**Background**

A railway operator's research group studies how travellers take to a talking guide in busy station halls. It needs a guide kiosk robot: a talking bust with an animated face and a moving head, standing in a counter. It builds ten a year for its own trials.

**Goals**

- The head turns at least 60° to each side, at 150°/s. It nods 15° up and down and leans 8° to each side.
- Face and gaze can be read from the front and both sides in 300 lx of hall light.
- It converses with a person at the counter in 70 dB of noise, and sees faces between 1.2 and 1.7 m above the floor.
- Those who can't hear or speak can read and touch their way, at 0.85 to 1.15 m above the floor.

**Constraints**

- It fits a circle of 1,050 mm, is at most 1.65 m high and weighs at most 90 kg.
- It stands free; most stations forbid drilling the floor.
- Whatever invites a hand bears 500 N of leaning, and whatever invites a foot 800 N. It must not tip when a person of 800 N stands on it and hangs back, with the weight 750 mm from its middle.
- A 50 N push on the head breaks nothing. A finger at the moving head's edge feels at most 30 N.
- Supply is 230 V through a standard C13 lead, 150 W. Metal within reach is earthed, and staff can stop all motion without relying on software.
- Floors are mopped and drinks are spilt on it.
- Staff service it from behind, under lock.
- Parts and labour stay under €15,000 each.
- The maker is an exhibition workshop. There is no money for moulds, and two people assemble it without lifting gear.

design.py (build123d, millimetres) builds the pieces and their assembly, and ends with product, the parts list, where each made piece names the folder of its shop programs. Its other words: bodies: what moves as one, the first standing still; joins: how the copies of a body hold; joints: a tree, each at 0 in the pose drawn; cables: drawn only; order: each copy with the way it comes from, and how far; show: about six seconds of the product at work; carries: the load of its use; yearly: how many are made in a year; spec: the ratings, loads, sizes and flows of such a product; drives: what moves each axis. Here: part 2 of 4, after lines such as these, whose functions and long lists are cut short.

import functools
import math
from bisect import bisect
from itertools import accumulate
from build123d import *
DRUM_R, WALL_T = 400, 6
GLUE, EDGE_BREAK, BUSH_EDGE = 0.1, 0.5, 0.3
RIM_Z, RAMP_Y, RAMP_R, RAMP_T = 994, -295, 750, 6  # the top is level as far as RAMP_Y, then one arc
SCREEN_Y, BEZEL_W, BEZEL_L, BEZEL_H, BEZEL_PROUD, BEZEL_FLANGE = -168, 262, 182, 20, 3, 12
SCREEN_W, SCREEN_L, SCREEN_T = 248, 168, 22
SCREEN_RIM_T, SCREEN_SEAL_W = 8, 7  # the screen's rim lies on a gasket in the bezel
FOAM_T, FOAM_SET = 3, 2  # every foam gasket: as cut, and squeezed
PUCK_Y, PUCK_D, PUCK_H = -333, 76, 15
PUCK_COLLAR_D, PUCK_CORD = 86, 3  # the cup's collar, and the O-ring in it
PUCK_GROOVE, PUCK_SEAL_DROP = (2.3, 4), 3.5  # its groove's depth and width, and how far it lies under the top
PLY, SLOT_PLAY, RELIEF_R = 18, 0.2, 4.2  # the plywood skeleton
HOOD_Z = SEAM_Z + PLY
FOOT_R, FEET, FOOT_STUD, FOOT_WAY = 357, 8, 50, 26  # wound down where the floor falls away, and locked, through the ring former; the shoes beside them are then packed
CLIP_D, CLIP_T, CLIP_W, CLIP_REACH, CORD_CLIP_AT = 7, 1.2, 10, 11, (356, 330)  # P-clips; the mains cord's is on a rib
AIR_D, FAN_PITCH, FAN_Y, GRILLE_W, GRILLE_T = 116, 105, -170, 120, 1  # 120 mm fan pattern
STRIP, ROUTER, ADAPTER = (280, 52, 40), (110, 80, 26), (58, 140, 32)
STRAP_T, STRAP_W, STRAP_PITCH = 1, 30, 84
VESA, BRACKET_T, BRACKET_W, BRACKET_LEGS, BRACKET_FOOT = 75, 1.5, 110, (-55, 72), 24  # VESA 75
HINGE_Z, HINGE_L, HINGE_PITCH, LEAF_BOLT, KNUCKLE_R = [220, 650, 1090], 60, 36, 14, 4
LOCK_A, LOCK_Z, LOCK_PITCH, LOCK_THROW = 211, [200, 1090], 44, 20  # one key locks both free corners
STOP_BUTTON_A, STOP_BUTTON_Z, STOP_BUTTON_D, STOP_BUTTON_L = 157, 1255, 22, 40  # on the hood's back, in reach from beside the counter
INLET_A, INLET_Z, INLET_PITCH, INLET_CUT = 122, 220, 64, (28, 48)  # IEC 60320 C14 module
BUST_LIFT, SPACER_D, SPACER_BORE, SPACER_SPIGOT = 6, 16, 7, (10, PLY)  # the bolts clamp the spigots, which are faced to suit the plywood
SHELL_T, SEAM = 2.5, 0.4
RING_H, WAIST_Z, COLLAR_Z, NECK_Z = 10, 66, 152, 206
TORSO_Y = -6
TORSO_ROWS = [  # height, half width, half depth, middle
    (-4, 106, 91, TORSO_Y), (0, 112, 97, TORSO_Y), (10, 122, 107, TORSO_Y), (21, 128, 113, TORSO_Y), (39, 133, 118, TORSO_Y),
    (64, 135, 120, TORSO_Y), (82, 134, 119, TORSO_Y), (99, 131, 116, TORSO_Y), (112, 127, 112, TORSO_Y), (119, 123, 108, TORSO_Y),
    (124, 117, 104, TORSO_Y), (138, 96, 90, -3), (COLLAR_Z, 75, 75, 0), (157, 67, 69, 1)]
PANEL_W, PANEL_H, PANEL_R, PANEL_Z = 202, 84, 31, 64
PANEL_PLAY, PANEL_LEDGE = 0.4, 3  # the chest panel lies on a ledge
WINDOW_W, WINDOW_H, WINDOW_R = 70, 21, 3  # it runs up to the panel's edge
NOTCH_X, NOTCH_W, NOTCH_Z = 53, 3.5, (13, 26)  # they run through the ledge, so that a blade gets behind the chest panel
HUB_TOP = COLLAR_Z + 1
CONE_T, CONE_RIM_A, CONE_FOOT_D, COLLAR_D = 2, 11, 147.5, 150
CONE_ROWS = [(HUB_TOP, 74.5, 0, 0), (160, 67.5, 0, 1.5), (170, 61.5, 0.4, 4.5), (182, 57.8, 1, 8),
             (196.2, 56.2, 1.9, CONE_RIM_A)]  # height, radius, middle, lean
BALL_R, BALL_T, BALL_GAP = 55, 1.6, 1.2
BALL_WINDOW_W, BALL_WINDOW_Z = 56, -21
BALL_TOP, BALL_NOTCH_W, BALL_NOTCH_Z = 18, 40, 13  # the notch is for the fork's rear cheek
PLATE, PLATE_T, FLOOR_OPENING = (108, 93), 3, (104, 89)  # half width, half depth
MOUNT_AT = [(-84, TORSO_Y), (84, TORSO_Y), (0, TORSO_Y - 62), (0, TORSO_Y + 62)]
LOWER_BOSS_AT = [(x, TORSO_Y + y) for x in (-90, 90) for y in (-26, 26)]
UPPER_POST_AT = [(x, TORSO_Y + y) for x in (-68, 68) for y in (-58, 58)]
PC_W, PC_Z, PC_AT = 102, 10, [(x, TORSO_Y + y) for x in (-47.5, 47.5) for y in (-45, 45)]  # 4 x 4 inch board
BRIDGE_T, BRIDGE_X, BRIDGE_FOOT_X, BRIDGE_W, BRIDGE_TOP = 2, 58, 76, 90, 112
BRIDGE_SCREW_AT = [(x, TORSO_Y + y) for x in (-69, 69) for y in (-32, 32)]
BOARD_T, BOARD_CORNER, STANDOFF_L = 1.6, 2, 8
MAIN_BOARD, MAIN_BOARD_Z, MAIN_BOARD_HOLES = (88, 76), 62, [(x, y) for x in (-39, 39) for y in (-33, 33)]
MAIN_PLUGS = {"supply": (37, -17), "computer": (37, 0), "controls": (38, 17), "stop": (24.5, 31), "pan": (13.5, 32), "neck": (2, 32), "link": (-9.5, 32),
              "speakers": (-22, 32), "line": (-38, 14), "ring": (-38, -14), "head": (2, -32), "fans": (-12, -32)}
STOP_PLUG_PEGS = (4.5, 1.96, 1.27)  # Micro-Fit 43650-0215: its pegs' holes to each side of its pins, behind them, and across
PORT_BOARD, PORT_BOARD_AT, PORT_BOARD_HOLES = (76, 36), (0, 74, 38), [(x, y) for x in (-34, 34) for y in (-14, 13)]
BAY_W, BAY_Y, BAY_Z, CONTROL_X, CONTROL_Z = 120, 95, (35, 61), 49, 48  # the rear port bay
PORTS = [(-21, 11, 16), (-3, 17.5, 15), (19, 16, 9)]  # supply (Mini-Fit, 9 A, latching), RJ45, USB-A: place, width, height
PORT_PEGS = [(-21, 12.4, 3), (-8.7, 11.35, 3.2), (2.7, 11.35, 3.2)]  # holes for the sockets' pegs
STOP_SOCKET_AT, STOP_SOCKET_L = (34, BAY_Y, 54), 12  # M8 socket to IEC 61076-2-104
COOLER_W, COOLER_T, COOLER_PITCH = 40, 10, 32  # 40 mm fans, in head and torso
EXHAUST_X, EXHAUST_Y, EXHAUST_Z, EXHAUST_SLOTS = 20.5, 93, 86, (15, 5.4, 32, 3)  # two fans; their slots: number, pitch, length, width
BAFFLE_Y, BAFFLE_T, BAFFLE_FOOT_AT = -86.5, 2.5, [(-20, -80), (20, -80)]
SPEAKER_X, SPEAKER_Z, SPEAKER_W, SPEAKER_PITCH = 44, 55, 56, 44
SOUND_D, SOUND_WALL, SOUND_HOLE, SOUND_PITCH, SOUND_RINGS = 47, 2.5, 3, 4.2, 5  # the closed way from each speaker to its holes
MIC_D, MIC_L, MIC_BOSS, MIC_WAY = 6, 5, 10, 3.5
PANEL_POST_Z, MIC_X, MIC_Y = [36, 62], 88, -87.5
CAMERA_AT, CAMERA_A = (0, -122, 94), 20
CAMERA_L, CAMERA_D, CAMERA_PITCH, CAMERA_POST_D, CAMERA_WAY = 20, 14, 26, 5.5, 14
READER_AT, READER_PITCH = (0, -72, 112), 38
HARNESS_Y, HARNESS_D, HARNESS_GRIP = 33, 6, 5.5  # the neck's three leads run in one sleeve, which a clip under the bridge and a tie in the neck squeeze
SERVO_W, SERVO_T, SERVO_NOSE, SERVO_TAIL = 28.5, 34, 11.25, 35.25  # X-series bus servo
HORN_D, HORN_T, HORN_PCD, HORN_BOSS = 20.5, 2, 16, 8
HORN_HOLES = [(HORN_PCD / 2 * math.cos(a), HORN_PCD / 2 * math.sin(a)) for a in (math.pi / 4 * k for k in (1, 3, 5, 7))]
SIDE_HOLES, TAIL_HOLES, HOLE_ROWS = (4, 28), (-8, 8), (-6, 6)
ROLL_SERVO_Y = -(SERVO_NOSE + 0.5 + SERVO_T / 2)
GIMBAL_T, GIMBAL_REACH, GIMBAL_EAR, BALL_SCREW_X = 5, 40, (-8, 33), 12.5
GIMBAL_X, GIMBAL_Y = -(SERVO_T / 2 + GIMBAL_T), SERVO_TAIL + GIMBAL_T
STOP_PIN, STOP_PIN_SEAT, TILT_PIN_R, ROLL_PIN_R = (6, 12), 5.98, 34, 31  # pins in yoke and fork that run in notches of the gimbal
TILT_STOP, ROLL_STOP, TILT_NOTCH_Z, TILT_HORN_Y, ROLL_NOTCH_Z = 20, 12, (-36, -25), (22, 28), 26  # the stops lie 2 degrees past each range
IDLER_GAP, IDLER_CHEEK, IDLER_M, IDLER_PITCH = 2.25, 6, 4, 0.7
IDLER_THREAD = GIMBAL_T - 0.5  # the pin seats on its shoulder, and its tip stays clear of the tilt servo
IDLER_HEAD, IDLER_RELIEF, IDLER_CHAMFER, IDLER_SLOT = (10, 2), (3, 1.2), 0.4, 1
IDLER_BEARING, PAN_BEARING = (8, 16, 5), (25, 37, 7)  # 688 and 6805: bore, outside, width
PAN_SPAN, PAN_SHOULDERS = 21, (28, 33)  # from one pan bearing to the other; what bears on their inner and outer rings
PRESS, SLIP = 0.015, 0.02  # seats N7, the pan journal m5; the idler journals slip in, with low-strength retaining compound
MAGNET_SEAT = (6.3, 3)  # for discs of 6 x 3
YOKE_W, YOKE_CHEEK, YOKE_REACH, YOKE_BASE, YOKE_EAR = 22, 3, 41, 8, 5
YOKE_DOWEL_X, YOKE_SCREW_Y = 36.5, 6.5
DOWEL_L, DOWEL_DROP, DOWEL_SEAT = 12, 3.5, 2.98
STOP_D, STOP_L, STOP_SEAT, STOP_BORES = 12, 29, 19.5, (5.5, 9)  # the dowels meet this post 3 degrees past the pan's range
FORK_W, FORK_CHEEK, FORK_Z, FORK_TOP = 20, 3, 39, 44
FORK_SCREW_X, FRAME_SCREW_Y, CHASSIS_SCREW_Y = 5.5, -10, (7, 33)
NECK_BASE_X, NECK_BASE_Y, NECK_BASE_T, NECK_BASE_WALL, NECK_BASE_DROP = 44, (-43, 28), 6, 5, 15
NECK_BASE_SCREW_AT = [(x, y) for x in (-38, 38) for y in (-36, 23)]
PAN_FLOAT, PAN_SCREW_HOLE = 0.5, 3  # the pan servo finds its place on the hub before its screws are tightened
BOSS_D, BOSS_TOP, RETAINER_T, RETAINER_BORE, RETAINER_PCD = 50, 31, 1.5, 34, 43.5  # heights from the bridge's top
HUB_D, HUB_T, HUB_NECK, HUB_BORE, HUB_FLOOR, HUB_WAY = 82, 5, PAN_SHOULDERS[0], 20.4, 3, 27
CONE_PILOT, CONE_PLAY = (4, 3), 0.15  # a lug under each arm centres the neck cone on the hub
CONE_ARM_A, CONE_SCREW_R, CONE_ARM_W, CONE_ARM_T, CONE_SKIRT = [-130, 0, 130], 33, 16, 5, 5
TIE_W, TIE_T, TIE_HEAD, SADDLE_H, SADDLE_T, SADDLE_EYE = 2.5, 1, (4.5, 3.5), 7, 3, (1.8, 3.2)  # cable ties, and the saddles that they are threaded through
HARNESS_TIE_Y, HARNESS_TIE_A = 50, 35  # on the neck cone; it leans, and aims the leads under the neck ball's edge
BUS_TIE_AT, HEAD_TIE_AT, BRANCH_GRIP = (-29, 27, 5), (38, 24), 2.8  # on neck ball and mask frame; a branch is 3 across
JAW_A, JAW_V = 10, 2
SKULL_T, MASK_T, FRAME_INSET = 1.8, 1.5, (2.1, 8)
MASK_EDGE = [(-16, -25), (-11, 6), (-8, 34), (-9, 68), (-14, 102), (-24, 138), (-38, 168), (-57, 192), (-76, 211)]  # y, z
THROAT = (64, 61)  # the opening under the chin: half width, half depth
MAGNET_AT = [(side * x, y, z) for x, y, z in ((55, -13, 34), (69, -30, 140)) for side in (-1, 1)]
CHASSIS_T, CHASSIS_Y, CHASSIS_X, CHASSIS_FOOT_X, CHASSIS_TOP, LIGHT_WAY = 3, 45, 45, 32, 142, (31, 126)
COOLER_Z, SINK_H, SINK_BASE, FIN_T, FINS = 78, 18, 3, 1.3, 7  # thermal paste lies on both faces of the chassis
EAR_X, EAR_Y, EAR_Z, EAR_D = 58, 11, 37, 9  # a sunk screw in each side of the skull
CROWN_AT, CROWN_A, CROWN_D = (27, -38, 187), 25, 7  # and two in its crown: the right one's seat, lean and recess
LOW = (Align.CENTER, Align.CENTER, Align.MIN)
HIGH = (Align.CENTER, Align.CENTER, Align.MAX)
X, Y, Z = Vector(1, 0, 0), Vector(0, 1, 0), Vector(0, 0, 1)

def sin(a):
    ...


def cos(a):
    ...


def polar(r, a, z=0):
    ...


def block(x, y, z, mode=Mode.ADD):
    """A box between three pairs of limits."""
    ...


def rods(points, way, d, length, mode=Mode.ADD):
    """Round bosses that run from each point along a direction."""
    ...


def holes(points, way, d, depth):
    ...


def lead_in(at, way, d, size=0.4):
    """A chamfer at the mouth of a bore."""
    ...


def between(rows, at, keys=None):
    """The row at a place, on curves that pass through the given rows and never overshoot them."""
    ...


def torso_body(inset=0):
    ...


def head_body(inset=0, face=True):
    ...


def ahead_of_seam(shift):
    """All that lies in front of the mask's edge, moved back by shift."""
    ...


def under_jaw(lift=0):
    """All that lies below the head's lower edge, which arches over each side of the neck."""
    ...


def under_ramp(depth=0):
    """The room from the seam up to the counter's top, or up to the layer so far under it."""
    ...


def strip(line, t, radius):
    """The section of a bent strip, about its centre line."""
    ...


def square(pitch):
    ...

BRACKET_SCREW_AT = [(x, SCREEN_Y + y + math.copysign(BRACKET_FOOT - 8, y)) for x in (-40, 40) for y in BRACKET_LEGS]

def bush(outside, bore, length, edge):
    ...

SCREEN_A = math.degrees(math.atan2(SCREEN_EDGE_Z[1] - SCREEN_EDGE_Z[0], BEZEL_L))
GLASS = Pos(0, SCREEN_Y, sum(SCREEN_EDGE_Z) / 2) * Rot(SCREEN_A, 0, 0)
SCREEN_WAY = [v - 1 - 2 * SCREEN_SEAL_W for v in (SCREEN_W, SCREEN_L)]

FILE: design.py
def bracket_line():
    """The centre line of the screen's bracket: the counter's y and z."""
    seat = (GLASS * Pos(0, 0, -SCREEN_T - BRACKET_T / 2)).position
    front, back = [SCREEN_Y + y for y in BRACKET_LEGS]
    top = [(y, seat.Z + (y - seat.Y) * sin(SCREEN_A) / cos(SCREEN_A)) for y in (front, back)]
    z = HOOD_Z + BRACKET_T / 2
    return [(front - BRACKET_FOOT, z), (front, z), *top, (back, z), (back + BRACKET_FOOT, z)]


def make_screen_bracket():
    with BuildPart() as bracket:
        extrude(Plane.YZ * strip(bracket_line(), BRACKET_T, BRACKET_T), amount=BRACKET_W / 2, both=True)
        holes([(x, y, HOOD_Z) for x, y in BRACKET_SCREW_AT], Z, 4.8, BRACKET_T)
        with Locations(GLASS * Pos(0, 0, -SCREEN_T)):
            holes(square(VESA), -Z, 4.5, BRACKET_T)
            holes([(0, 0)], -Z, 44, BRACKET_T)
    return bracket.part


def make_screen_bezel():
    with BuildPart() as bezel:
        with BuildSketch(Plane((0, SCREEN_Y, HOOD_Z))):  # a flange that is glued under the ramp
            RectangleRounded(BEZEL_W + 2 * BEZEL_FLANGE, BEZEL_L + 2 * BEZEL_FLANGE, 5 + BEZEL_FLANGE)
        extrude(amount=150)
        add(under_ramp(RAMP_T + GLUE), mode=Mode.INTERSECT)
        with BuildSketch(Plane((0, SCREEN_Y, HOOD_Z))):
            RectangleRounded(BEZEL_W, BEZEL_L, 5)
        extrude(amount=150)
        with Locations(GLASS):
            Box(2 * BEZEL_W, 2 * BEZEL_L, BEZEL_H, align=HIGH, mode=Mode.INTERSECT)
        with BuildSketch(Plane(GLASS)):
            RectangleRounded(SCREEN_W + 1, SCREEN_L + 1, 3.5)
        extrude(amount=-SCREEN_RIM_T - FOAM_SET, mode=Mode.SUBTRACT)
        with BuildSketch(Plane(GLASS)):
            RectangleRounded(*SCREEN_WAY, 3)
        extrude(amount=-BEZEL_H, mode=Mode.SUBTRACT)
    return bezel.part


def make_screen_gasket():
    with BuildPart() as gasket:
        with BuildSketch():
            RectangleRounded(SCREEN_W - 1, SCREEN_L - 1, 3)
            RectangleRounded(*SCREEN_WAY, 3, mode=Mode.SUBTRACT)
        extrude(amount=FOAM_T)
    return gasket.part


def make_screen():
    with BuildPart() as screen:
        with BuildSketch():
            RectangleRounded(SCREEN_W, SCREEN_L, 3)
        extrude(amount=-SCREEN_RIM_T)
        with BuildSketch():
            RectangleRounded(SCREEN_W - 40, SCREEN_L - 50, 6)
        extrude(amount=-SCREEN_T)
        holes([(x, y, -SCREEN_T) for x, y in square(VESA)], Z, 4, 8)
        block((-16, 16), (-6, 6), (-SCREEN_T, 2 - SCREEN_T), Mode.SUBTRACT)
    return screen.part


def make_microphone_array():
    with BuildPart() as puck:
        Cylinder(PUCK_D / 2, PUCK_H, align=LOW)
        fillet(puck.edges().filter_by(GeomType.CIRCLE), 1)
        holes([(x, y, PUCK_H) for x, y in square(44)], -Z, 2, 2)
    return puck.part


PUCK_SINK = PUCK_H - 1 - RAMP_T


def make_microphone_cup():
    """Stands on the hood's floor and props the ramp where people lean on it. Its collar is sealed into the ramp, flush, and holds the array's O-ring"""
    height, floor = RIM_Z - RAMP_T - HOOD_Z - GLUE, PUCK_SINK + 2.5
    with BuildPart() as cup:
        Cylinder(PUCK_D / 2 + 12, 3, align=HIGH)
        Cylinder(PUCK_D / 2 + 3, height, align=HIGH)
        Cylinder(PUCK_COLLAR_D / 2, RAMP_T, align=LOW)
        holes([(0, 0, RAMP_T)], -Z, PUCK_D + 1, RAMP_T + PUCK_SINK)
        holes([(0, 0, RAMP_T - PUCK_SEAL_DROP - PUCK_GROOVE[1] / 2)], Z, PUCK_D + 2 * PUCK_GROOVE[0], PUCK_GROOVE[1])
        lead_in((0, 0, RAMP_T), -Z, PUCK_D + 1)
        holes([(0, 0)], -Z, 40, PUCK_H)
        holes([(0, 0, -floor)], -Z, PUCK_D + 1, height)
        block((-22, 22), (0, PUCK_D), (-height, -floor - 8), Mode.SUBTRACT)  # way for the cable, and for a finger to push the array out
    return cup.part


def make_array_seal():
    with BuildPart() as ring:
        Torus((PUCK_D + PUCK_CORD) / 2, PUCK_CORD / 2)
    return ring.part


def make_grille():
    with BuildPart() as grille:
        with BuildSketch():
            RectangleRounded(GRILLE_W, GRILLE_W, 6)
            for k in range(-5, 6):
                with Locations((0, 10 * k)):
                    SlotOverall(2 * round(math.sqrt(55**2 - (10 * k) ** 2)), 6, mode=Mode.SUBTRACT)
        extrude(amount=GRILLE_T)
        holes(square(FAN_PITCH), Z, 4.8, GRILLE_T)
    return grille.part


def strap_line():
    x, z, low = ADAPTER[0] / 2 + 1 + STRAP_T / 2, ADAPTER[2] + STRAP_T / 2, STRAP_T / 2
    end = STRAP_PITCH / 2 + 8
    return [(-end, low), (-x, low), (-x, z), (x, z), (x, low), (end, low)]


def make_adapter_strap():
    with BuildPart() as strap:
        extrude(Plane.XZ * strip(strap_line(), STRAP_T, STRAP_T), amount=STRAP_W / 2, both=True)
        holes([(side * STRAP_PITCH / 2, 0) for side in (-1, 1)], Z, 4.8, STRAP_T)
    return strap.part


def fan(width, depth, pitch, hole):
    with BuildPart() as frame:
        with BuildSketch():
            RectangleRounded(width, width, width / 16)
            Circle(width / 2 - 1.5, mode=Mode.SUBTRACT)
            Circle(width / 5)
        extrude(amount=depth)
        with Locations((0, 0, depth / 2)):
            for k in range(7):
                with Locations(Rot(0, 0, 360 * k / 7) * Pos(width / 3 - 0.5, 0) * Rot(35, 0, 0)):
                    Box(width * 0.3, depth * 0.9, 0.8)
        with PolarLocations(width / 3 + 0.5, 4, 45):
            Box(width / 3, 2, 1.2, align=LOW)
        holes(square(pitch), Z, hole, depth)
    return frame.part


def flanged_box(size):
    with BuildPart() as box:
        Box(*size, align=LOW)
        fillet(box.edges().filter_by(Axis.Z), 5)
        Box(size[0] + 36, 24, 2, align=LOW)
        holes([(side * (size[0] / 2 + 10), 0) for side in (-1, 1)], Z, 4.8, 2)
    return box.part


def make_power_strip():
    with BuildPart() as strip_:
        add(flanged_box(STRIP))
        holes([(x, 0, STRIP[2]) for x in (-90, -35, 20)], -Z, 39, 17)
        block((70, 110), (-12, 12), (STRIP[2], STRIP[2] + 4))
    return strip_.part


def make_adapter():
    with BuildPart() as adapter:
        Box(*ADAPTER, align=LOW)
        fillet(adapter.edges(), 3)
    return adapter.part


def make_mains_inlet():
    """Its terminals lie under a cover."""
    with BuildPart() as inlet:
        Box(INLET_CUT[0] + 6, INLET_PITCH + 12, 2, align=LOW)
        Box(INLET_CUT[0] - 1, INLET_CUT[1] - 1, 32, align=HIGH)
        block((-12, 12), (-21, -4), (-14, 2), Mode.SUBTRACT)
        block((-9, 9), (8, 20), (2, 5))
        holes([(0, side * INLET_PITCH / 2) for side in (-1, 1)], Z, 4.5, 2)
    return inlet.part


def hinge_leaf(side):
    """One leaf of a butt hinge, about its pin; the wall's leaf carries the pin and the outer knuckles."""
    with BuildPart() as leaf:
        block((0, side * (LEAF_BOLT + 9)), (-HINGE_L / 2, HINGE_L / 2), (-KNUCKLE_R, 2 - KNUCKLE_R))
        rods([(0, -HINGE_L / 2, 0)], Y, 2 * KNUCKLE_R, HINGE_L)
        gaps = [(-10, 10)] if side < 0 else [(-HINGE_L, -9.9), (9.9, HINGE_L)]
        for gap in gaps:
            block((-KNUCKLE_R - 1.5, KNUCKLE_R + 1.5), gap, (-KNUCKLE_R, KNUCKLE_R), Mode.SUBTRACT)
        rods([(0, -HINGE_L / 2, 0)], Y, 4 if side < 0 else 4.1, HINGE_L, Mode.ADD if side < 0 else Mode.SUBTRACT)
        holes([(side * LEAF_BOLT, y * HINGE_PITCH / 2, -KNUCKLE_R) for y in (-1, 1)], Z, 4.5, 2)
    return leaf.part


def make_lock_case():
    """A rim lock: it lies on the door's inside, and its cylinder looks out through the door."""
    with BuildPart() as case:
        block((-12, 12), (-LOCK_PITCH / 2 - 7, LOCK_PITCH / 2 + 7), (-2, 0))
        block((-LOCK_THROW - 6, 24), (-15, 15), (-13, -1.5))
        Cylinder(9.5, WALL_T + 2, align=LOW)
        block((-0.8, 0.8), (-4, 4), (2, WALL_T + 2), Mode.SUBTRACT)
        block((-LOCK_THROW, 24), (-8.1, 8.1), (-9.1, -2.9), Mode.SUBTRACT)
        block((-LOCK_THROW, 6), (-10.1, 10.1), (-9.1, -2.9), Mode.SUBTRACT)
        holes([(0, side * LOCK_PITCH / 2) for side in (-1, 1)], -Z, 4.5, 2)
    return case.part


def make_lock_bolt():
    with BuildPart() as bolt:
        block((0, 45), (-8, 8), (-9, -3))
        block((0, 6), (-10, 10), (-9, -3))
    return bolt.part


def make_stop_button():
    """A mushroom that latches: its bezel lies on z = 0, its thread and contact behind."""
    with BuildPart() as button:
        Cylinder(STOP_BUTTON_D / 2, STOP_BUTTON_L, align=HIGH)
        Cylinder(15, 8, align=LOW)
        rods([(0, 0, 8)], Z, 20, 6)
        rods([(0, 0, 14)], Z, 38, 10)
        fillet(button.edges().sort_by(Axis.Z)[-1], 6)
    return button.part


def make_levelling_foot():
    with BuildPart() as foot:
        Cylinder(20, 9, align=LOW)
        chamfer(foot.edges().sort_by(Axis.Z)[-1], 3)
        with BuildSketch(Plane.XY.offset(9)):
            RegularPolygon(8.5, 6, major_radius=False)
        extrude(amount=6)
        Cylinder(5, FOOT_STUD, align=LOW)
        hexagon(5, FOOT_STUD - 5, FOOT_STUD, Mode.SUBTRACT)
    return foot.part


def clip_ring(bore):
    """The middle of a P-clip's loop; the cable runs along its y."""
    return Pos(CLIP_REACH, 0, bore / 2 + CLIP_T)


def p_clip(bore, hole):
    with BuildPart() as clip:
        block((-CLIP_W / 2, CLIP_REACH), (-CLIP_W / 2, CLIP_W / 2), (0, 2 * CLIP_T))
        with Locations(clip_ring(bore) * Pos(0, -CLIP_W / 2, 0.01)):
            rods([(0, 0, 0)], Y, bore + 2 * CLIP_T, CLIP_W)
            holes([(0, 0, 0)], Y, bore, CLIP_W)
        holes([(0, 0)], Z, hole, 2 * CLIP_T)
    return clip.part


# ---------------------------------------------------------------- the torso
def level(z0, z1):
    """Keeps what lies between two heights."""
    block((-150, 150), (-150, 150), (z0, z1), Mode.INTERSECT)


def oval(size, z0, z1, inner=None, mode=Mode.ADD):
    with BuildSketch(Plane((0, TORSO_Y, z0)), mode=Mode.PRIVATE) as outline:
        Ellipse(*size)
        if inner:
            Ellipse(*inner, mode=Mode.SUBTRACT)
    extrude(outline.sketch, amount=z1 - z0, mode=mode)


def girth(z, inset):
    """The torso's half width and half depth at a height, less an inset."""
    return [v - inset for v in between(TORSO_ROWS, z)[1:3]]


def chest_opening(w, h, r, z):
    with BuildPart() as room:
        with BuildSketch(Plane.XZ.offset(60)):
            with Locations((0, z)):
                RectangleRounded(w, h, r)
        extrude(amount=80)
    return room.part


def panel_opening(play):
    return chest_opening(PANEL_W + 2 * play, PANEL_H + 2 * play, PANEL_R + play, PANEL_Z)


def window_opening(play):
    return chest_opening(WINDOW_W + 2 * play, 2 * (WINDOW_H + play), WINDOW_R + play, PANEL_Z + PANEL_H / 2)


@functools.cache
def panel_ledge():
    """The rim that the chest panel lies on, with its root in the shell's wall"""
    with BuildPart() as ledge:
        add(panel_opening(4))
        add(panel_opening(-PANEL_LEDGE), mode=Mode.SUBTRACT)
        add(torso_body(1), mode=Mode.INTERSECT)
        add(torso_body(2 * SHELL_T), mode=Mode.SUBTRACT)
        add(panel_opening(PANEL_PLAY + 0.1) - torso_body(SHELL_T + 0.3), mode=Mode.SUBTRACT)
    return ledge.part


def chest_rebate(z0, z1):
    """Opens a shell for the chest panel, and gives it its share of the ledge."""
    add(panel_opening(PANEL_PLAY), mode=Mode.SUBTRACT)
    with BuildPart(mode=Mode.PRIVATE) as share:
        add(panel_ledge())
        level(z0, z1)
    add(share.part)


def insert_seats(points, way):
    holes(points, way, 4, 6)
    holes(points, way, 3.4, 9)


def make_base_plate():
    with BuildPart() as plate:
        oval(PLATE, 0, PLATE_T)
        holes(MOUNT_AT, Z, 6.4, PLATE_T)
        holes(BRIDGE_SCREW_AT, Z, 3, PLATE_T)
        holes(PC_AT, Z, 4.2, PLATE_T)
        holes(LOWER_BOSS_AT + UPPER_POST_AT + BAFFLE_FOOT_AT, Z, 3.4, PLATE_T)
        with BuildSketch():
            with Locations((0, TORSO_Y)), GridLocations(0, 12, 1, 7):
                SlotOverall(70, 5)
        extrude(amount=PLATE_T, mode=Mode.SUBTRACT)
    return plate.part


def make_bust_spacer():
    """Sealed into the well's floor, which is z = 0. Four pass the bust's bolts; four take the heads of the upper shell's screws, and pass a driver."""
    with BuildPart() as spacer:
        Cylinder(SPACER_D / 2, BUST_LIFT, align=LOW)
        rods([(0, 0)], -Z, *SPACER_SPIGOT)
        chamfer([spacer.edges().sort_by(Axis.Z)[k] for k in (0, -1)], EDGE_BREAK)
        holes([(0, 0, BUST_LIFT)], -Z, SPACER_BORE, BUST_LIFT + PLY)
    return spacer.part


LEDGE_Z = PLATE_T + 1.5


def make_light_ring():
    with BuildPart() as ring:
        add(torso_body())
        level(0, RING_H)
        oval([v + 0.3 for v in PLATE], 0, PLATE_T, mode=Mode.SUBTRACT)
        oval(FLOOR_OPENING, 0, RING_H, mode=Mode.SUBTRACT)
        for z in (LEDGE_Z, RING_H):
            with BuildSketch(Plane((0, TORSO_Y, z))):
                Ellipse(*girth(z, 4))
        loft(mode=Mode.SUBTRACT)
    return ring.part


def make_led_strip():
    with BuildPart() as leds:
        oval([v + 4 for v in FLOOR_OPENING], LEDGE_Z, LEDGE_Z + 5, [v + 2.5 for v in FLOOR_OPENING])
    return leds.part


EXHAUST_AT = [(side * EXHAUST_X, EXHAUST_Y, EXHAUST_Z) for side in (-1, 1)]
EXHAUST_SCREW_AT = [(x + a, y, z + b) for x, y, z in EXHAUST_AT for a, b in square(COOLER_PITCH)]


def exhaust_box():
    """Stands on the port bay, carries the torso's two fans, and closes against the upper shell round its slots"""
    half, top = EXHAUST_X + COOLER_W / 2, EXHAUST_Z + COOLER_W / 2
    with BuildPart() as box:
        block((-half - 2, half + 2), (EXHAUST_Y, 130), (BAY_Z[1] + 1, top + 2))
        block((-half, half), (EXHAUST_Y + 2, 130), (top - COOLER_W, top), Mode.SUBTRACT)
        rods(EXHAUST_SCREW_AT, Y, 6.5, 7)
        add(torso_body(SHELL_T + 0.7), mode=Mode.INTERSECT)
        holes(EXHAUST_AT, Y, COOLER_W - 3, 2)
        holes(EXHAUST_SCREW_AT, Y, 2.3, 7)
    return box.part


def make_lower_shell():
    x, y, z = PORT_BOARD_AT
    with BuildPart() as inside:  # the bay's box and the shelf for the port board
        block((-BAY_W / 2 - 2, BAY_W / 2 + 2), (BAY_Y - 2, 130), (BAY_Z[0] - 3, BAY_Z[1] + 2))
        block((-PORT_BOARD[0] / 2, PORT_BOARD[0] / 2), (y - PORT_BOARD[1] / 2, BAY_Y), (z - 8, z - 5))
        oval(girth(RING_H, -10), RING_H, RING_H + 2, FLOOR_OPENING)
        add(torso_body(1), mode=Mode.INTERSECT)
    with BuildPart() as lip:  # locates the upper shell
        oval(girth(WAIST_Z, 1.5), WAIST_Z - 4, WAIST_Z - 0.5, girth(WAIST_Z, 4.6))
        oval(girth(WAIST_Z, SHELL_T + 0.6), WAIST_Z - 3, WAIST_Z + 3, girth(WAIST_Z, 4.6))
        block((-PANEL_W / 2 - 6, PANEL_W / 2 + 6), (-140, 0), (RING_H, COLLAR_Z), Mode.SUBTRACT)
    with BuildPart() as shell:
        add(torso_body())
        level(RING_H, WAIST_Z - SEAM / 2)
        add(torso_body(SHELL_T), mode=Mode.SUBTRACT)
        chest_rebate(RING_H, WAIST_Z - SEAM)
        add(inside.part)
        add(lip.part)
        add(exhaust_box())
        for side in (-1, 1):
            for _, row in LOWER_BOSS_AT[:2]:
                block((side * 90, side * 104), (row - 4, row + 4), (RING_H, RING_H + 2))
        rods([(*p, PLATE_T) for p in LOWER_BOSS_AT], Z, 9, 11)
        insert_seats([(*p, PLATE_T) for p in LOWER_BOSS_AT], Z)
        block((-BAY_W / 2, BAY_W / 2), (BAY_Y, 130), BAY_Z, Mode.SUBTRACT)
        for at, w, h in PORTS:
            block((at - w / 2, at + w / 2), (BAY_Y - 2, BAY_Y), (z + BOARD_T - 0.6, z + BOARD_T + h), Mode.SUBTRACT)
        holes([(side * CONTROL_X, BAY_Y, CONTROL_Z) for side in (-1, 1)], -Y, 12.3, 2)
        holes([STOP_SOCKET_AT], -Y, 8.3, 2)
        seats = [(x + a, y + b, z) for a, b in PORT_BOARD_HOLES]
        rods(seats, -Z, 7, 8)
        holes(seats, -Z, 2.3, 8)
        with BuildSketch(Plane.XZ.offset(85)):
            with Locations(*[(side * NOTCH_X, sum(NOTCH_Z) / 2) for side in (-1, 1)]):
                SlotOverall(NOTCH_Z[1] - NOTCH_Z[0], NOTCH_W, rotation=90)
        extrude(amount=40, mode=Mode.SUBTRACT)
    return shell.part


def make_upper_shell():
    """With the head's covers and the chest panel away it lifts off over the optics; its screws are reached from inside the counter."""
    count, pitch, length, width = EXHAUST_SLOTS
    with BuildPart() as inside:
        rods([(*p, PLATE_T) for p in UPPER_POST_AT], Z, 9, COLLAR_Z)
        add(torso_body(1), mode=Mode.INTERSECT)
    with BuildPart() as shell:
        add(torso_body())
        level(WAIST_Z + SEAM / 2, HUB_TOP)
        add(torso_body(SHELL_T), mode=Mode.SUBTRACT)
        holes([(0, 0, COLLAR_Z - 10)], Z, COLLAR_D, 20)
        chest_rebate(WAIST_Z + SEAM, COLLAR_Z)
        add(inside.part)
        insert_seats([(*p, PLATE_T) for p in UPPER_POST_AT], Z)
        with BuildSketch(Plane.XZ.offset(-80)):  # exhaust slots
            with Locations((0, EXHAUST_Z + 2)), GridLocations(pitch, 0, count, 1):
                SlotOverall(length, width, rotation=90)
        extrude(amount=-50, mode=Mode.SUBTRACT)
    return shell.part


PANEL_MAGNET_AT = [(0, BAFFLE_Y - BAFFLE_T, z) for z in PANEL_POST_Z]
PANEL_SCREW_AT = [(0, BAFFLE_Y - BAFFLE_T, sum(PANEL_POST_Z) / 2)]  # a security screw between the magnets
SPEAKER_AT = [(side * SPEAKER_X, BAFFLE_Y - BAFFLE_T, SPEAKER_Z) for side in (-1, 1)]
MIC_AT = [(side * MIC_X, MIC_Y + FOAM_SET, PANEL_Z) for side in (-1, 1)]


def make_chest_panel():
    """Held by two magnets, locked by a screw between them, and levered out at the notches; it carries no lead. Its collars close on the gaskets of speakers and microphones."""
    collars, ears = [[Vector(p) - Y * FOAM_SET for p in places] for places in (SPEAKER_AT, MIC_AT)]
    rings = range(-SOUND_RINGS, SOUND_RINGS + 1)
    sound = [Vector(i + j / 2, 0, j * sin(60)) * SOUND_PITCH for j in rings for i in rings if i + j in rings]
    with BuildPart() as inside:
        rods(PANEL_MAGNET_AT + PANEL_SCREW_AT, -Y, 10, 50)
        rods(ears, -Y, MIC_BOSS, 40)
        rods(collars, -Y, SOUND_D + 2 * SOUND_WALL, 50)
        holes(collars, -Y, SOUND_D, 50)
        add(torso_body(1), mode=Mode.INTERSECT)
    with BuildPart() as panel:
        add(torso_body())
        add(panel_opening(0), mode=Mode.INTERSECT)
        add(torso_body(SHELL_T), mode=Mode.SUBTRACT)
        add(inside.part)
        add(window_opening(GLUE), mode=Mode.SUBTRACT)
        holes(PANEL_MAGNET_AT, -Y, *MAGNET_SEAT)
        holes(PANEL_SCREW_AT, -Y, 3.4, 50)
        holes([Vector(p) - Y * 3 for p in PANEL_SCREW_AT], -Y, 6.5, 50)
        holes(ears, -Y, MIC_WAY, 20)
        holes([middle + p for middle in collars for p in sound], -Y, SOUND_HOLE, 60)
    return panel.part


def make_speaker_gasket():
    return sleeve(SOUND_D, SOUND_D + 3 * SOUND_WALL, 0, FOAM_T)


def make_microphone_gasket():
    return sleeve(MIC_WAY, MIC_BOSS, 0, FOAM_T)


CAMERA_PLACE = Pos(*CAMERA_AT) * Rot(90 - CAMERA_A, 0, 0) * Pos(0, 0, -CAMERA_L)  # the back of its board; it looks along z
CAMERA_SIGHT = Plane(CAMERA_PLACE).z_dir


def make_camera_window():
    with BuildPart() as window:
        add(torso_body())
        add(window_opening(0) & panel_opening(0), mode=Mode.INTERSECT)
        add(torso_body(SHELL_T), mode=Mode.SUBTRACT)
        with Locations(CAMERA_PLACE):
            holes([(0, 0)], Z, CAMERA_D + 1.5, 2 * CAMERA_L)  # the lens stands in it, so that it has its whole field
    return window.part


SPEAKER_SCREW_AT = [(side * SPEAKER_X + x, BAFFLE_Y, SPEAKER_Z + z) for side in (-1, 1) for x, z in square(SPEAKER_PITCH)]
CAMERA_SCREW_AT = [(side * CAMERA_PITCH / 2, side * CAMERA_PITCH / 2) for side in (-1, 1)]
READER_SCREW_AT = [(side * READER_PITCH / 2, *READER_AT[1:]) for side in (-1, 1)]


def make_speaker_baffle():
    face = (BAFFLE_Y - BAFFLE_T, BAFFLE_Y)
    with BuildPart() as camera_posts:
        with Locations(CAMERA_PLACE):
            rods(CAMERA_SCREW_AT, -Z, CAMERA_POST_D, 2 * CAMERA_L)
        split(bisect_by=Plane.XZ.offset(-BAFFLE_Y))
    with BuildPart() as baffle:
        with BuildSketch(Plane.XZ.offset(-BAFFLE_Y)):
            with Locations((0, SPEAKER_Z)):
                RectangleRounded(2 * SPEAKER_X + SPEAKER_W + 4, SPEAKER_W + 4, 6)
        extrude(amount=BAFFLE_T)
        block((-26, 26), face, (PLATE_T, READER_AT[2] - 2))
        block((-26, 26), (BAFFLE_Y, BAFFLE_Y + 11), (PLATE_T, PLATE_T + 11))
        block((-26, 26), (face[0], READER_AT[1] + 14), (READER_AT[2] - 4.5, READER_AT[2] - 2))
        rods(SPEAKER_SCREW_AT, -Y, 7, 9)
        rods(PANEL_MAGNET_AT, Y, 11, 5)
        rods(PANEL_SCREW_AT, Y, 9, 11)
        add(camera_posts.part)
        rods(READER_SCREW_AT, -Z, 5.5, 7)
        for x, y, z in MIC_AT:  # an arm for each microphone
            root = math.copysign(SPEAKER_X + SPEAKER_W / 2 + 0.5, x)
            block((root, root + math.copysign(5, x)), (face[0], y + MIC_L), (z - 4, z + 4))
            block((root, x), (y, y + MIC_L), (z - 4, z + 4))
        rods(MIC_AT, Y, MIC_BOSS, MIC_L)
        holes(MIC_AT, Y, MIC_D + GLUE, MIC_L)
        holes(SPEAKER_AT, Y, SOUND_D, BAFFLE_T)
        holes(SPEAKER_SCREW_AT, -Y, 2.3, 9)
        with Locations(CAMERA_PLACE):
            holes(CAMERA_SCREW_AT, -Z, 1.7, 8)
            holes([(0, 0)], -Z, CAMERA_WAY, CAMERA_L + BAFFLE_T)
        holes(READER_SCREW_AT, -Z, 1.7, 7)
        holes(PANEL_MAGNET_AT, Y, *MAGNET_SEAT)
        insert_seats(PANEL_SCREW_AT, Y)
        insert_seats([(*p, PLATE_T) for p in BAFFLE_FOOT_AT], Z)
    return baffle.part


def make_speaker():
    """Its face is z = 0, its magnet toward +z."""
    with BuildPart() as speaker:
        with BuildSketch():
            RectangleRounded(SPEAKER_W, SPEAKER_W, 6)
        extrude(amount=1.5)
        with Locations((0, 0, 1.5)):
            Cone(25, 15, 12, align=LOW)
        rods([(0, 0, 13.5)], Z, 32, 12)
        Cone(23, 8, 9, align=LOW, mode=Mode.SUBTRACT)
        holes(square(SPEAKER_PITCH), Z, 3.2, 1.5)
    return speaker.part


def make_camera():
    with BuildPart() as camera:
        Box(32, 32, BOARD_T, align=LOW)
        Box(16, 16, 7, align=LOW)
        Cylinder(CAMERA_D / 2, CAMERA_L, align=LOW)
        holes(square(CAMERA_PITCH), Z, 2.4, BOARD_T)
    return camera.part


def make_card_reader():
    with BuildPart() as reader:
        Box(44, 26, BOARD_T, align=LOW)
        Box(20, 16, 4, align=LOW)
        holes([(side * READER_PITCH / 2, 0) for side in (-1, 1)], Z, 2.4, BOARD_T)
    return reader.part


def make_microphone():
    with BuildPart() as capsule:
        Cylinder(MIC_D / 2, MIC_L, align=LOW)
    return capsule.part


def make_computer():
    with BuildPart() as pc:
        with BuildSketch():
            RectangleRounded(PC_W, PC_W, 3)
        extrude(amount=BOARD_T)
        block((-36, 36), (-34, 30), (-3.5, 0))
        rods([(0, -12, BOARD_T)], Z, 66, 17)
        block((-33, 33), (-12, 28), (BOARD_T, 17 + BOARD_T))
        holes([(0, -12, 17 + BOARD_T)], -Z, 40, 8)
        for x, w, h in ((-34, 9, 11), (-19, 15, 6), (0, 16, 14), (22, 14, 15)):
            block((x - w / 2, x + w / 2), (33, PC_W / 2 - 2), (BOARD_T, BOARD_T + h))
        holes([(x, y - TORSO_Y, 0) for x, y in PC_AT], Z, 3.4, BOARD_T)
    return pc.part


def bare_board(size, mounting):
    with BuildPart() as board:
        with BuildSketch():
            RectangleRounded(*size, BOARD_CORNER)
        extrude(amount=BOARD_T)
        holes(mounting, Z, 3.2, BOARD_T)
    return board.part


def make_interface_board():
    (x, y), (aside, behind, d) = MAIN_PLUGS["stop"], STOP_PLUG_PEGS
    with BuildPart() as board:
        add(bare_board(MAIN_BOARD, MAIN_BOARD_HOLES))
        holes([(x + side * aside, y + behind) for side in (-1, 1)], Z, d, BOARD_T)
    return board.part


def make_port_board():
    with BuildPart() as board:
        add(bare_board(PORT_BOARD, PORT_BOARD_HOLES))
        for x, y, d in PORT_PEGS:
            holes([(x, y)], Z, d, BOARD_T)
    return board.part


def panel_control(knob):
    """A 12 mm panel unit: bezel at z = 0, thread M12 x 1 behind it."""
    with BuildPart() as control:
        Cylinder(7.5, 1.5, align=LOW)
        Cylinder(6, 14, align=HIGH)
        Cylinder(*knob, align=LOW)
        fillet(control.edges().sort_by(Axis.Z)[-1], 0.8)
    return control.part


def make_stop_socket():
    """Its flange lies on z = 0, its thread M8 x 0.5 behind."""
    with BuildPart() as socket:
        Cylinder(4, STOP_SOCKET_L, align=HIGH)
        hexagon(10, 0, 2)
        Cylinder(4.5, 8, align=LOW)
        holes([(0, 0, 8)], -Z, 7, 5)
    return socket.part


def bridge_line():
    x, low, top = BRIDGE_X - BRIDGE_T / 2, PLATE_T + BRIDGE_T / 2, BRIDGE_TOP - BRIDGE_T / 2
    return [(-BRIDGE_FOOT_X, low), (-x, low), (-x, top), (x, top), (x, low), (BRIDGE_FOOT_X, low)]

MAIN_BOARD_PLACE = Plane((BRIDGE_X - BRIDGE_T + STANDOFF_L, TORSO_Y, MAIN_BOARD_Z), x_dir=Y, z_dir=X).location
WALLS_X = SERVO_W / 2 + 0.05 + NECK_BASE_WALL
HARNESS_CLIP_AT = (CLIP_REACH, HARNESS_Y)


def make_bridge():
    with BuildPart() as bridge:
        extrude(Plane.XZ.offset(-TORSO_Y) * strip(bridge_line(), BRIDGE_T, BRIDGE_T), amount=BRIDGE_W / 2, both=True)
        with BuildSketch(Plane.XY.offset(BRIDGE_TOP)):
            with Locations((0, (SERVO_NOSE - SERVO_TAIL) / 2)):
                RectangleRounded(2 * WALLS_X + 6, SERVO_NOSE + SERVO_TAIL + 3, 1)
        extrude(amount=-BRIDGE_T, mode=Mode.SUBTRACT)
        with BuildSketch(Plane.YZ):
            with Locations((TORSO_Y, MAIN_BOARD_Z)):
                RectangleRounded(56, 64, 10)
        extrude(amount=BRIDGE_FOOT_X, both=True, mode=Mode.SUBTRACT)
        holes([(*p, PLATE_T) for p in BRIDGE_SCREW_AT], Z, 3.5, BRIDGE_T)
        holes([(*p, BRIDGE_TOP) for p in (*NECK_BASE_SCREW_AT, HARNESS_CLIP_AT)], -Z, 4.2, BRIDGE_T)
        with Locations(MAIN_BOARD_PLACE):
            holes(MAIN_BOARD_HOLES, -Z, 4.2, STANDOFF_L)
    return bridge.part


# ---------------------------------------------------------------- the neck
SERVO_THREADS = [((side * SERVO_W / 2, -y, z), -side * X) for side in (-1, 1) for y in SIDE_HOLES for z in HOLE_ROWS] + [((x, -SERVO_TAIL, z), Y)
                                                                                                                         for x in TAIL_HOLES for z in HOLE_ROWS]
SERVO_THREAD, HORN_THREAD, THREAD_ROOM = 3, 2, 0.6  # the deepest that a screw may enter case and horn, and the room under its tip
HORN_FACE = SERVO_T / 2 + HORN_T


def make_servo_case():
    """The output's axis is z; the case reaches toward -y."""
    with BuildPart() as case:
        block((-SERVO_W / 2, SERVO_W / 2), (-SERVO_TAIL, SERVO_NOSE), (-SERVO_T / 2, SERVO_T / 2))
        chamfer(case.edges().filter_by(Axis.Z), 2)
        holes([(0, 0, SERVO_T / 2)], -Z, HORN_D + 0.1, 3)
        for at, way in SERVO_THREADS:
            holes([at], way, 2.5, SERVO_THREAD + THREAD_ROOM)
        for side in (-1, 1):  # bus sockets
            block((side * (SERVO_W / 2 - 3), side * SERVO_W / 2), (-21, -11), (-14, -10), Mode.SUBTRACT)
    return case.part


def make_servo_horn():
    with BuildPart() as horn:
        rods([(0, 0, SERVO_T / 2 - 2.9)], Z, HORN_D, HORN_T + 2.9)
        rods([(0, 0, HORN_FACE)], Z, HORN_BOSS, 1.8)
        holes([(x, y, HORN_FACE) for x, y in HORN_HOLES], -Z, 2, HORN_THREAD + THREAD_ROOM)
    return horn.part


RETAINER_AT = [polar(RETAINER_PCD / 2, a) for a in (0, 120, 240)]
PAN_SCREW_AT = [(side * WALLS_X, -y, HOLE_ROWS[1] - SERVO_T / 2 - PAN_FLOAT) for side in (-1, 1) for y in SIDE_HOLES]
STOP_AT = (0, -YOKE_DOWEL_X)
PAN_SEAT_L, PAN_SPACER_L = PAN_SPAN + PAN_BEARING[2], PAN_SPAN - PAN_BEARING[2]


def make_neck_base():
    """Carries the pan servo between two walls, and both pan bearings in one bore above it; z = 0 lies on the bridge"""
    outside = PAN_BEARING[1]
    with BuildPart() as base:
        block((-NECK_BASE_X, NECK_BASE_X), NECK_BASE_Y, (0, NECK_BASE_T))
        fillet(base.edges().filter_by(Axis.Z), 5)
        Cylinder(BOSS_D / 2, BOSS_TOP, align=LOW)
        for side in (-1, 1):
            block((side * (WALLS_X - NECK_BASE_WALL), side * WALLS_X), (-SERVO_TAIL, SERVO_NOSE), (-NECK_BASE_DROP, 0))
        holes([(0, 0, BOSS_TOP)], -Z, outside - PRESS, PAN_SEAT_L)
        holes([(0, 0, BOSS_TOP)], -Z, PAN_SHOULDERS[1], PAN_SEAT_L + 1)
        holes([(0, 0, 0)], Z, HUB_WAY, BOSS_TOP)
        lead_in((0, 0, BOSS_TOP), -Z, outside - PRESS)
        holes(NECK_BASE_SCREW_AT, Z, 3.4, NECK_BASE_T)
        holes([p + Z * BOSS_TOP for p in RETAINER_AT], -Z, 2.5, 6)
        holes([p + Z * BOSS_TOP for p in RETAINER_AT], -Z, 2.05, 8)
        holes(PAN_SCREW_AT[:2], X, PAN_SCREW_HOLE, 2 * WALLS_X)
        holes([STOP_AT], Z, 5, NECK_BASE_T)
    return base.part


OUTER_SPACER = (PAN_BEARING[1] - 0.2, PAN_SHOULDERS[1], PAN_SPACER_L)  # outside, bore, length
INNER_SPACER = (PAN_SHOULDERS[0], PAN_BEARING[0] + 0.2, PAN_SPACER_L)


def make_outer_spacer():
    return bush(*OUTER_SPACER, BUSH_EDGE)


def make_inner_spacer():
    return bush(*INNER_SPACER, BUSH_EDGE)


def make_stop_post():
    """Keeps a hand from twisting the head round and tearing the harness"""
    with BuildPart() as post:
        add(bush(STOP_D, STOP_BORES[0], STOP_L, BUSH_EDGE))
        holes([(0, 0, STOP_SEAT)], Z, STOP_BORES[1], STOP_L)
    return post.part


def make_bearing_retainer():
    with BuildPart() as retainer:
        Cylinder(BOSS_D / 2, RETAINER_T, align=LOW)
        holes([(0, 0)], Z, RETAINER_BORE, RETAINER_T)
        holes(RETAINER_AT, Z, 2.7, RETAINER_T)
    return retainer.part


HUB_Z = HORN_T - PAN_FLOAT
HUB_H, HUB_SHOULDER = HUB_TOP - BRIDGE_TOP - HUB_Z, BOSS_TOP - HUB_Z
YOKE_SCREW_AT = [(x * YOKE_DOWEL_X, y * YOKE_SCREW_Y) for x in (-1, 1) for y in (-1, 1)]
YOKE_DOWEL_AT = [(x * YOKE_DOWEL_X, 0) for x in (-1, 1)]
CONE_SCREW_AT = [polar(CONE_SCREW_R, a) for a in CONE_ARM_A]


def make_pan_hub():
    """Stands on the pan servo's horn, runs in the pan bearings and carries yoke and neck cone"""
    with BuildPart() as hub:
        Cylinder((PAN_BEARING[0] + PRESS) / 2, HUB_SHOULDER, align=LOW)
        rods([(0, 0, HUB_SHOULDER)], Z, HUB_NECK, HUB_H - HUB_SHOULDER)
        rods([(0, 0, HUB_H)], -Z, HUB_D, HUB_T)
        chamfer([hub.edges().sort_by(Axis.Z)[0], *hub.edges().filter_by(GeomType.CIRCLE).filter_by(lambda e: e.radius > HUB_NECK)], EDGE_BREAK)
        holes([(0, 0, HUB_FLOOR)], Z, HUB_BORE, HUB_H)
        holes([(0, 0)], Z, HORN_BOSS + 0.1, HUB_FLOOR)
        holes(HORN_HOLES, Z, 2.2, HUB_FLOOR)
        holes([(*tuple(p)[:2], HUB_H) for p in YOKE_SCREW_AT + CONE_SCREW_AT], -Z, 3, HUB_T)
        holes([(*p, HUB_H) for p in YOKE_DOWEL_AT], -Z, DOWEL_SEAT, HUB_T)
    return hub.part


HARNESS_TIE = Pos(0, HARNESS_TIE_Y, HUB_TOP + SADDLE_H / 2) * Rot(HARNESS_TIE_A, 0, 0)  # in each, the cable runs along z and the saddle toward y
BUS_TIE = Pos(*BUS_TIE_AT) * Rot(0, 0, 90)
HEAD_TIES = [Pos(side * HEAD_TIE_AT[0], HEAD_TIE_AT[1], EAR_Z) * Rot(0, 0, -90 * side) for side in (-1, 1)]


def tie_saddle(place, grip, reach):
    """An arm whose end a cable is tied to, through an eye"""
    with BuildPart() as saddle:
        block((-grip / 2, grip / 2), (grip / 2, reach), (-SADDLE_H / 2, SADDLE_H / 2))
        fillet(saddle.edges().group_by(Axis.Y)[0].filter_by(Axis.X), 1)
        with Locations((0, grip / 2 + SADDLE_T + SADDLE_EYE[0] / 2)):
            Box(grip, *SADDLE_EYE, mode=Mode.SUBTRACT)
    return place * saddle.part


def cable_tie(grip):
    """Drawn tight round a cable and its saddle, and cut off at the head."""
    back = grip / 2 + SADDLE_T
    with BuildPart() as tie:
        with BuildSketch():
            Circle(grip / 2 + TIE_T)
            Rectangle(grip + 2 * TIE_T, back + TIE_T, align=(Align.CENTER, Align.MIN))
            Circle(grip / 2, mode=Mode.SUBTRACT)
            Rectangle(grip, back, align=(Align.CENTER, Align.MIN), mode=Mode.SUBTRACT)
        extrude(amount=TIE_W / 2, both=True)
        block((grip / 2, grip / 2 + TIE_HEAD[1]), (back - TIE_HEAD[0], back), (-TIE_HEAD[0] / 2, TIE_HEAD[0] / 2))
    return tie.part


def cone_body(inset):
    rows = [between(CONE_ROWS, CONE_ROWS[0][0] + (CONE_ROWS[-1][0] - CONE_ROWS[0][0]) * k / 9) for k in range(10)]
    rings = [(Pos(0, y, z) * Rot(lean, 0, 90) * Wire.make_circle(r - inset * (1.4 - 0.04 * k))) for k, (z, r, y, lean) in enumerate(rows)]
    return Solid.make_loft(rings)


def make_neck_cone():
    """Its skirt turns inside the torso's collar; skull and mask pass its rim without touching."""
    skirt = [(0, 0, HUB_TOP - CONE_SKIRT)]
    with BuildPart() as inside:  # three arms to the hub
        for a in CONE_ARM_A:
            with Locations(Rot(0, 0, a)):
                block((-CONE_ARM_W / 2, CONE_ARM_W / 2), (-COLLAR_D / 2, 5 - CONE_SCREW_R), (HUB_TOP, HUB_TOP + CONE_ARM_T))
        with Locations((0, 0.8, HUB_TOP - 1)):
            Cone(CONE_ROWS[0][1] - 0.8, CONE_ROWS[1][1] - 1.3, CONE_ROWS[1][0] - HUB_TOP + 1, align=LOW, rotation=(0, 0, 30), mode=Mode.INTERSECT)
    with BuildPart() as cone:
        rods(skirt, Z, COLLAR_D, CONE_SKIRT)
        holes(skirt, Z, CONE_FOOT_D - 2 * SHELL_T, CONE_SKIRT)
        add(cone_body(0) - cone_body(CONE_T))
        rods(skirt, Z, CONE_FOOT_D, NECK_Z, Mode.INTERSECT)
        with Locations(Pos(0, 0, NECK_Z) * Rot(0, 0, 45)):
            Sphere(BALL_R + BALL_GAP, mode=Mode.SUBTRACT)
        add(inside.part)
        add(tie_saddle(HARNESS_TIE, HARNESS_GRIP, COLLAR_D / 2 - HARNESS_TIE_Y) & cone_body(CONE_T / 2))
        for a in CONE_ARM_A:
            with Locations(Rot(0, 0, a) * Pos(0, -HUB_D / 2 - CONE_PLAY, HUB_TOP)):
                Box(CONE_ARM_W / 2, *CONE_PILOT, align=(Align.CENTER, Align.MAX, Align.MAX))
        holes([p + Z * HUB_TOP for p in CONE_SCREW_AT], Z, 3.4, CONE_ARM_T)
    return cone.part


def cheek_outline(horn, horn_t, idler, width, back, back_t):
    """A fork's outline: cheeks at horn and idler that reach width / 2 past the axis, joined by a back."""
    side, way = math.copysign(1, horn), math.copysign(1, back)
    with BuildSketch() as outline:
        tip, outer = -way * width / 2, back + way * back_t
        Polygon((horn, tip), (horn + side * horn_t, tip), (horn + side * horn_t, outer), (idler - side * IDLER_CHEEK, outer),
                (idler - side * IDLER_CHEEK, tip), (idler, tip), (idler, back), (horn, back), align=None)
        fillet([v for v in outline.vertices() if abs(v.Y - back) < 0.01], 3.5)
    return outline.sketch


def cheek_holes(horn, idler, pin, way):
    """The horn's pilot and screw holes, and the seats of idler bearing and stop pin; way runs from the horn's cheek to the other."""
    _, outside, width = IDLER_BEARING
    with Locations(Plane(horn, x_dir=Z, z_dir=-way)):
        holes([(0, 0)], Z, HORN_BOSS + 0.1, 6)
        holes(HORN_HOLES, Z, 2.2, 6)
    holes([idler], -way, outside - PRESS, width)
    holes([idler], -way, outside - 2, IDLER_CHEEK)
    lead_in(idler, -way, outside - PRESS)
    holes([pin], -way, STOP_PIN_SEAT, IDLER_CHEEK)


YOKE_IDLER_X = GIMBAL_X - IDLER_GAP - IDLER_CHEEK
YOKE_Z = HUB_TOP - NECK_Z
TILT_PIN_AT = (YOKE_IDLER_X, 0, -TILT_PIN_R)


def make_pan_yoke():
    with BuildPart() as yoke:
        with BuildSketch(Plane.XZ):
            add(cheek_outline(HORN_FACE, YOKE_CHEEK, YOKE_IDLER_X + IDLER_CHEEK, YOKE_W, YOKE_Z + YOKE_BASE, YOKE_BASE))
            with Locations((0, YOKE_Z + YOKE_EAR / 2)):
                Rectangle(2 * YOKE_REACH, YOKE_EAR)
            fillet([v for v in vertices() if abs(v.Y - YOKE_Z - YOKE_EAR) < 0.01 and abs(v.X) < YOKE_REACH - 1], 3.2)
        extrude(amount=YOKE_W / 2, both=True)
        cheek_holes((HORN_FACE, 0, 0), (YOKE_IDLER_X, 0, 0), TILT_PIN_AT, -X)
        holes([(*p, YOKE_Z) for p in YOKE_SCREW_AT], Z, 3.4, YOKE_EAR)
        holes([(*p, YOKE_Z) for p in YOKE_DOWEL_AT], Z, 3.05, YOKE_EAR)
    return yoke.part


TILT_SCREW_AT = [(x, GIMBAL_Y - 2.6, z) for x in HOLE_ROWS for z in TAIL_HOLES]
ROLL_SCREW_AT = [(GIMBAL_X + 2.6, ROLL_SERVO_Y + y, z) for y in HOLE_ROWS for z in SIDE_HOLES]
BALL_SCREW_AT = [(side * BALL_SCREW_X, GIMBAL_Y - GIMBAL_T / 2, -SERVO_W / 2) for side in (-1, 1)]
TILT_NOTCH, ROLL_NOTCH = [r * sin(a) + STOP_PIN[0] / 2 for r, a in ((TILT_PIN_R, TILT_STOP), (ROLL_PIN_R, ROLL_STOP))]  # half widths
NOTCH_R = {"tilt": 5.2, "roll": 3.2}


def make_gimbal():
    """Holds the tilt servo by its tail and the roll servo by its side, takes both idler pins, and has a notch for each stop pin"""
    half, step, top = SERVO_W / 2, ROLL_SERVO_Y + SERVO_T / 2 - 1, GIMBAL_EAR[1]
    (low, high), (tip, root) = TILT_NOTCH_Z, TILT_HORN_Y
    with BuildPart() as gimbal:
        with BuildSketch(Plane.YZ.offset(GIMBAL_X)):
            Polygon((-GIMBAL_REACH, GIMBAL_EAR[0]), (-tip, low), (-TILT_NOTCH, low), (-TILT_NOTCH, high), (TILT_NOTCH, high), (TILT_NOTCH, low), (tip, low),
                    (root, -half), (GIMBAL_Y, -half), (GIMBAL_Y, top), (SERVO_TAIL, top), (SERVO_TAIL, half), (step, half), (step, top), (-GIMBAL_REACH, top),
                    align=None)
            fillet([v for v in vertices() if v.X < 0 and v.Y > 0 or abs(v.Y - half) < 0.01], 6)
            fillet([v for v in vertices() if abs(v.Y - high) < 0.01 or abs(v.X - root) < 0.01], NOTCH_R["tilt"])
        extrude(amount=-half - GIMBAL_X)
        block((-SERVO_T / 2, 0), (step, GIMBAL_Y), (low, top), Mode.SUBTRACT)
        block((GIMBAL_X, SERVO_T / 2), (SERVO_TAIL, GIMBAL_Y), (-half, top))
        with BuildSketch(Plane.XZ.offset(-SERVO_TAIL)):
            with Locations((0, top)):
                RectangleRounded(2 * ROLL_NOTCH, 2 * (top - ROLL_NOTCH_Z), NOTCH_R["roll"])
        extrude(amount=-GIMBAL_T, mode=Mode.SUBTRACT)
        holes(TILT_SCREW_AT, Y, 4.8, GIMBAL_T)
        holes(TILT_SCREW_AT, -Y, 2.7, GIMBAL_T)
        holes(ROLL_SCREW_AT, -X, 4.8, GIMBAL_T)
        holes(ROLL_SCREW_AT, X, 2.7, 2 * GIMBAL_T)
        holes([(GIMBAL_X, 0, 0)], X, IDLER_M, GIMBAL_T)
        holes([(0, GIMBAL_Y, 0)], -Y, IDLER_M, GIMBAL_T)
        holes(BALL_SCREW_AT, Z, 2.5, 6)
        holes(BALL_SCREW_AT, Z, 2.05, 8)
    return gimbal.part


IDLER_L = IDLER_GAP + IDLER_CHEEK + 0.1


def make_idler_pin():
    """Its shoulder, at z = 0, seats on the gimbal"""
    with BuildPart() as pin:
        Cylinder((IDLER_BEARING[0] - SLIP) / 2, IDLER_L, align=LOW)
        rods([(0, 0, IDLER_L)], Z, *IDLER_HEAD)
        rods([(0, 0, 0)], -Z, *IDLER_RELIEF)
        rods([(0, 0, -IDLER_RELIEF[1])], -Z, IDLER_M, IDLER_THREAD - IDLER_RELIEF[1])
        shoulder = pin.edges().filter_by(GeomType.CIRCLE).filter_by(lambda e: IDLER_M < 2 * e.radius < IDLER_HEAD[0]).sort_by(Axis.Z)[0]
        chamfer([pin.edges().sort_by(Axis.Z)[0], shoulder], IDLER_CHAMFER)
        with Locations((0, 0, IDLER_L + IDLER_HEAD[1])):
            Box(2 * IDLER_HEAD[0], IDLER_SLOT, IDLER_SLOT, align=HIGH, mode=Mode.SUBTRACT)
    return pin.part


FORK_HORN_Y, FORK_IDLER_Y = ROLL_SERVO_Y - HORN_FACE, GIMBAL_Y + IDLER_GAP + IDLER_CHEEK
ROLL_PIN_AT = (0, FORK_IDLER_Y, ROLL_PIN_R)
FRAME_SCREW_AT = [(side * FORK_SCREW_X, FRAME_SCREW_Y) for side in (-1, 1)]
CHASSIS_SCREW_AT = [(side * FORK_SCREW_X, y) for y in CHASSIS_SCREW_Y for side in (-1, 1)]


def make_head_fork():  # its front cheek shows under the chin
    with BuildPart() as fork:
        extrude(Plane.YZ * cheek_outline(FORK_HORN_Y, FORK_CHEEK, FORK_IDLER_Y - IDLER_CHEEK, FORK_W + 1, FORK_Z, FORK_TOP - FORK_Z), amount=FORK_W / 2,
                both=True)
        fillet(fork.edges().filter_by(Axis.X).group_by(Axis.Z)[-1], 3)
        cheek_holes((0, FORK_HORN_Y, 0), (0, FORK_IDLER_Y, 0), ROLL_PIN_AT, Y)
        holes([(*p, FORK_Z) for p in FRAME_SCREW_AT + CHASSIS_SCREW_AT], Z, 3, FORK_TOP - FORK_Z)
    return fork.part


BALL_LEDGE = 2.5


def make_neck_ball():
    """Tilts with the gimbal inside the neck cone; the fork's front cheek swings in its window."""
    with BuildPart() as ball:
        Sphere(BALL_R, rotation=(0, 0, 90))
        with BuildPart(mode=Mode.SUBTRACT):
            Sphere(BALL_R - BALL_T, rotation=(0, 0, 90))
            block((-18, 18), (SERVO_TAIL - 2, BALL_R), (-SERVO_W / 2 - BALL_LEDGE, -SERVO_W / 2), Mode.SUBTRACT)
            add(tie_saddle(BUS_TIE, BRANCH_GRIP, BALL_R), mode=Mode.SUBTRACT)
        split(bisect_by=Plane.XY.offset(BALL_TOP), keep=Keep.BOTTOM)
        block((-BALL_NOTCH_W / 2, BALL_NOTCH_W / 2), (0, BALL_R), (BALL_NOTCH_Z, BALL_R), Mode.SUBTRACT)
        split(bisect_by=Plane((0, 0, -28), z_dir=(0, -sin(JAW_A), cos(JAW_A))))
        with BuildSketch(Plane.XZ):
            with Locations((0, BALL_WINDOW_Z)):
                SlotOverall(100, BALL_WINDOW_W, rotation=90, align=(Align.MIN, Align.CENTER))
        extrude(amount=BALL_R, mode=Mode.SUBTRACT)
        holes(BALL_SCREW_AT, -Z, 2.8, BALL_LEDGE)
        holes([(0, FORK_IDLER_Y, 0)], Y, IDLER_HEAD[0] + 2, BALL_R)  # the roll axis' idler pin goes in here
    return ball.part


# ---------------------------------------------------------------- the head
def magnet_tabs(way, depth):
    """Tabs that reach from each magnet out to the head's wall."""
    for x, y, z in MAGNET_AT:
        rods([(x, y, z)], way, 9, depth)
        block((x, math.copysign(100, x)), (y, y + way.Y * depth), (z - 3.5, z + 3.5))


def make_mask():
    """The face: a thin shell of diffusing resin, lit from behind, sanded and sealed. It stands on the plane of its jaw."""
    with BuildPart() as chin_floor:
        add(under_jaw(MASK_T))
        with BuildSketch(Plane.XY.offset(-40)):
            with Locations((0, MASK_EDGE[2][0])):
                Ellipse(*THROAT)
        extrude(amount=80, mode=Mode.SUBTRACT)
    with BuildPart() as inside:
        magnet_tabs(-Y, 4.5)
        add(chin_floor.part)
        add(head_body(0.7), mode=Mode.INTERSECT)
    with BuildPart() as mask:
        add(head_body())
        add(head_body(MASK_T), mode=Mode.SUBTRACT)
        add(inside.part)
        add(ahead_of_seam(-SEAM / 2), mode=Mode.INTERSECT)
        add(under_jaw(), mode=Mode.SUBTRACT)
        holes(MAGNET_AT, -Y, *MAGNET_SEAT)
    with BuildPart() as standing:
        add(mask.part, rotation=(-JAW_A, 0, 0))
    return standing.part


FAN_BACK_Y = CHASSIS_Y + CHASSIS_T + SINK_H + COOLER_T
CROWN_SEATS = [Pos(side * CROWN_AT[0], *CROWN_AT[1:]) * Rot(0, side * CROWN_A, 0) for side in (-1, 1)]
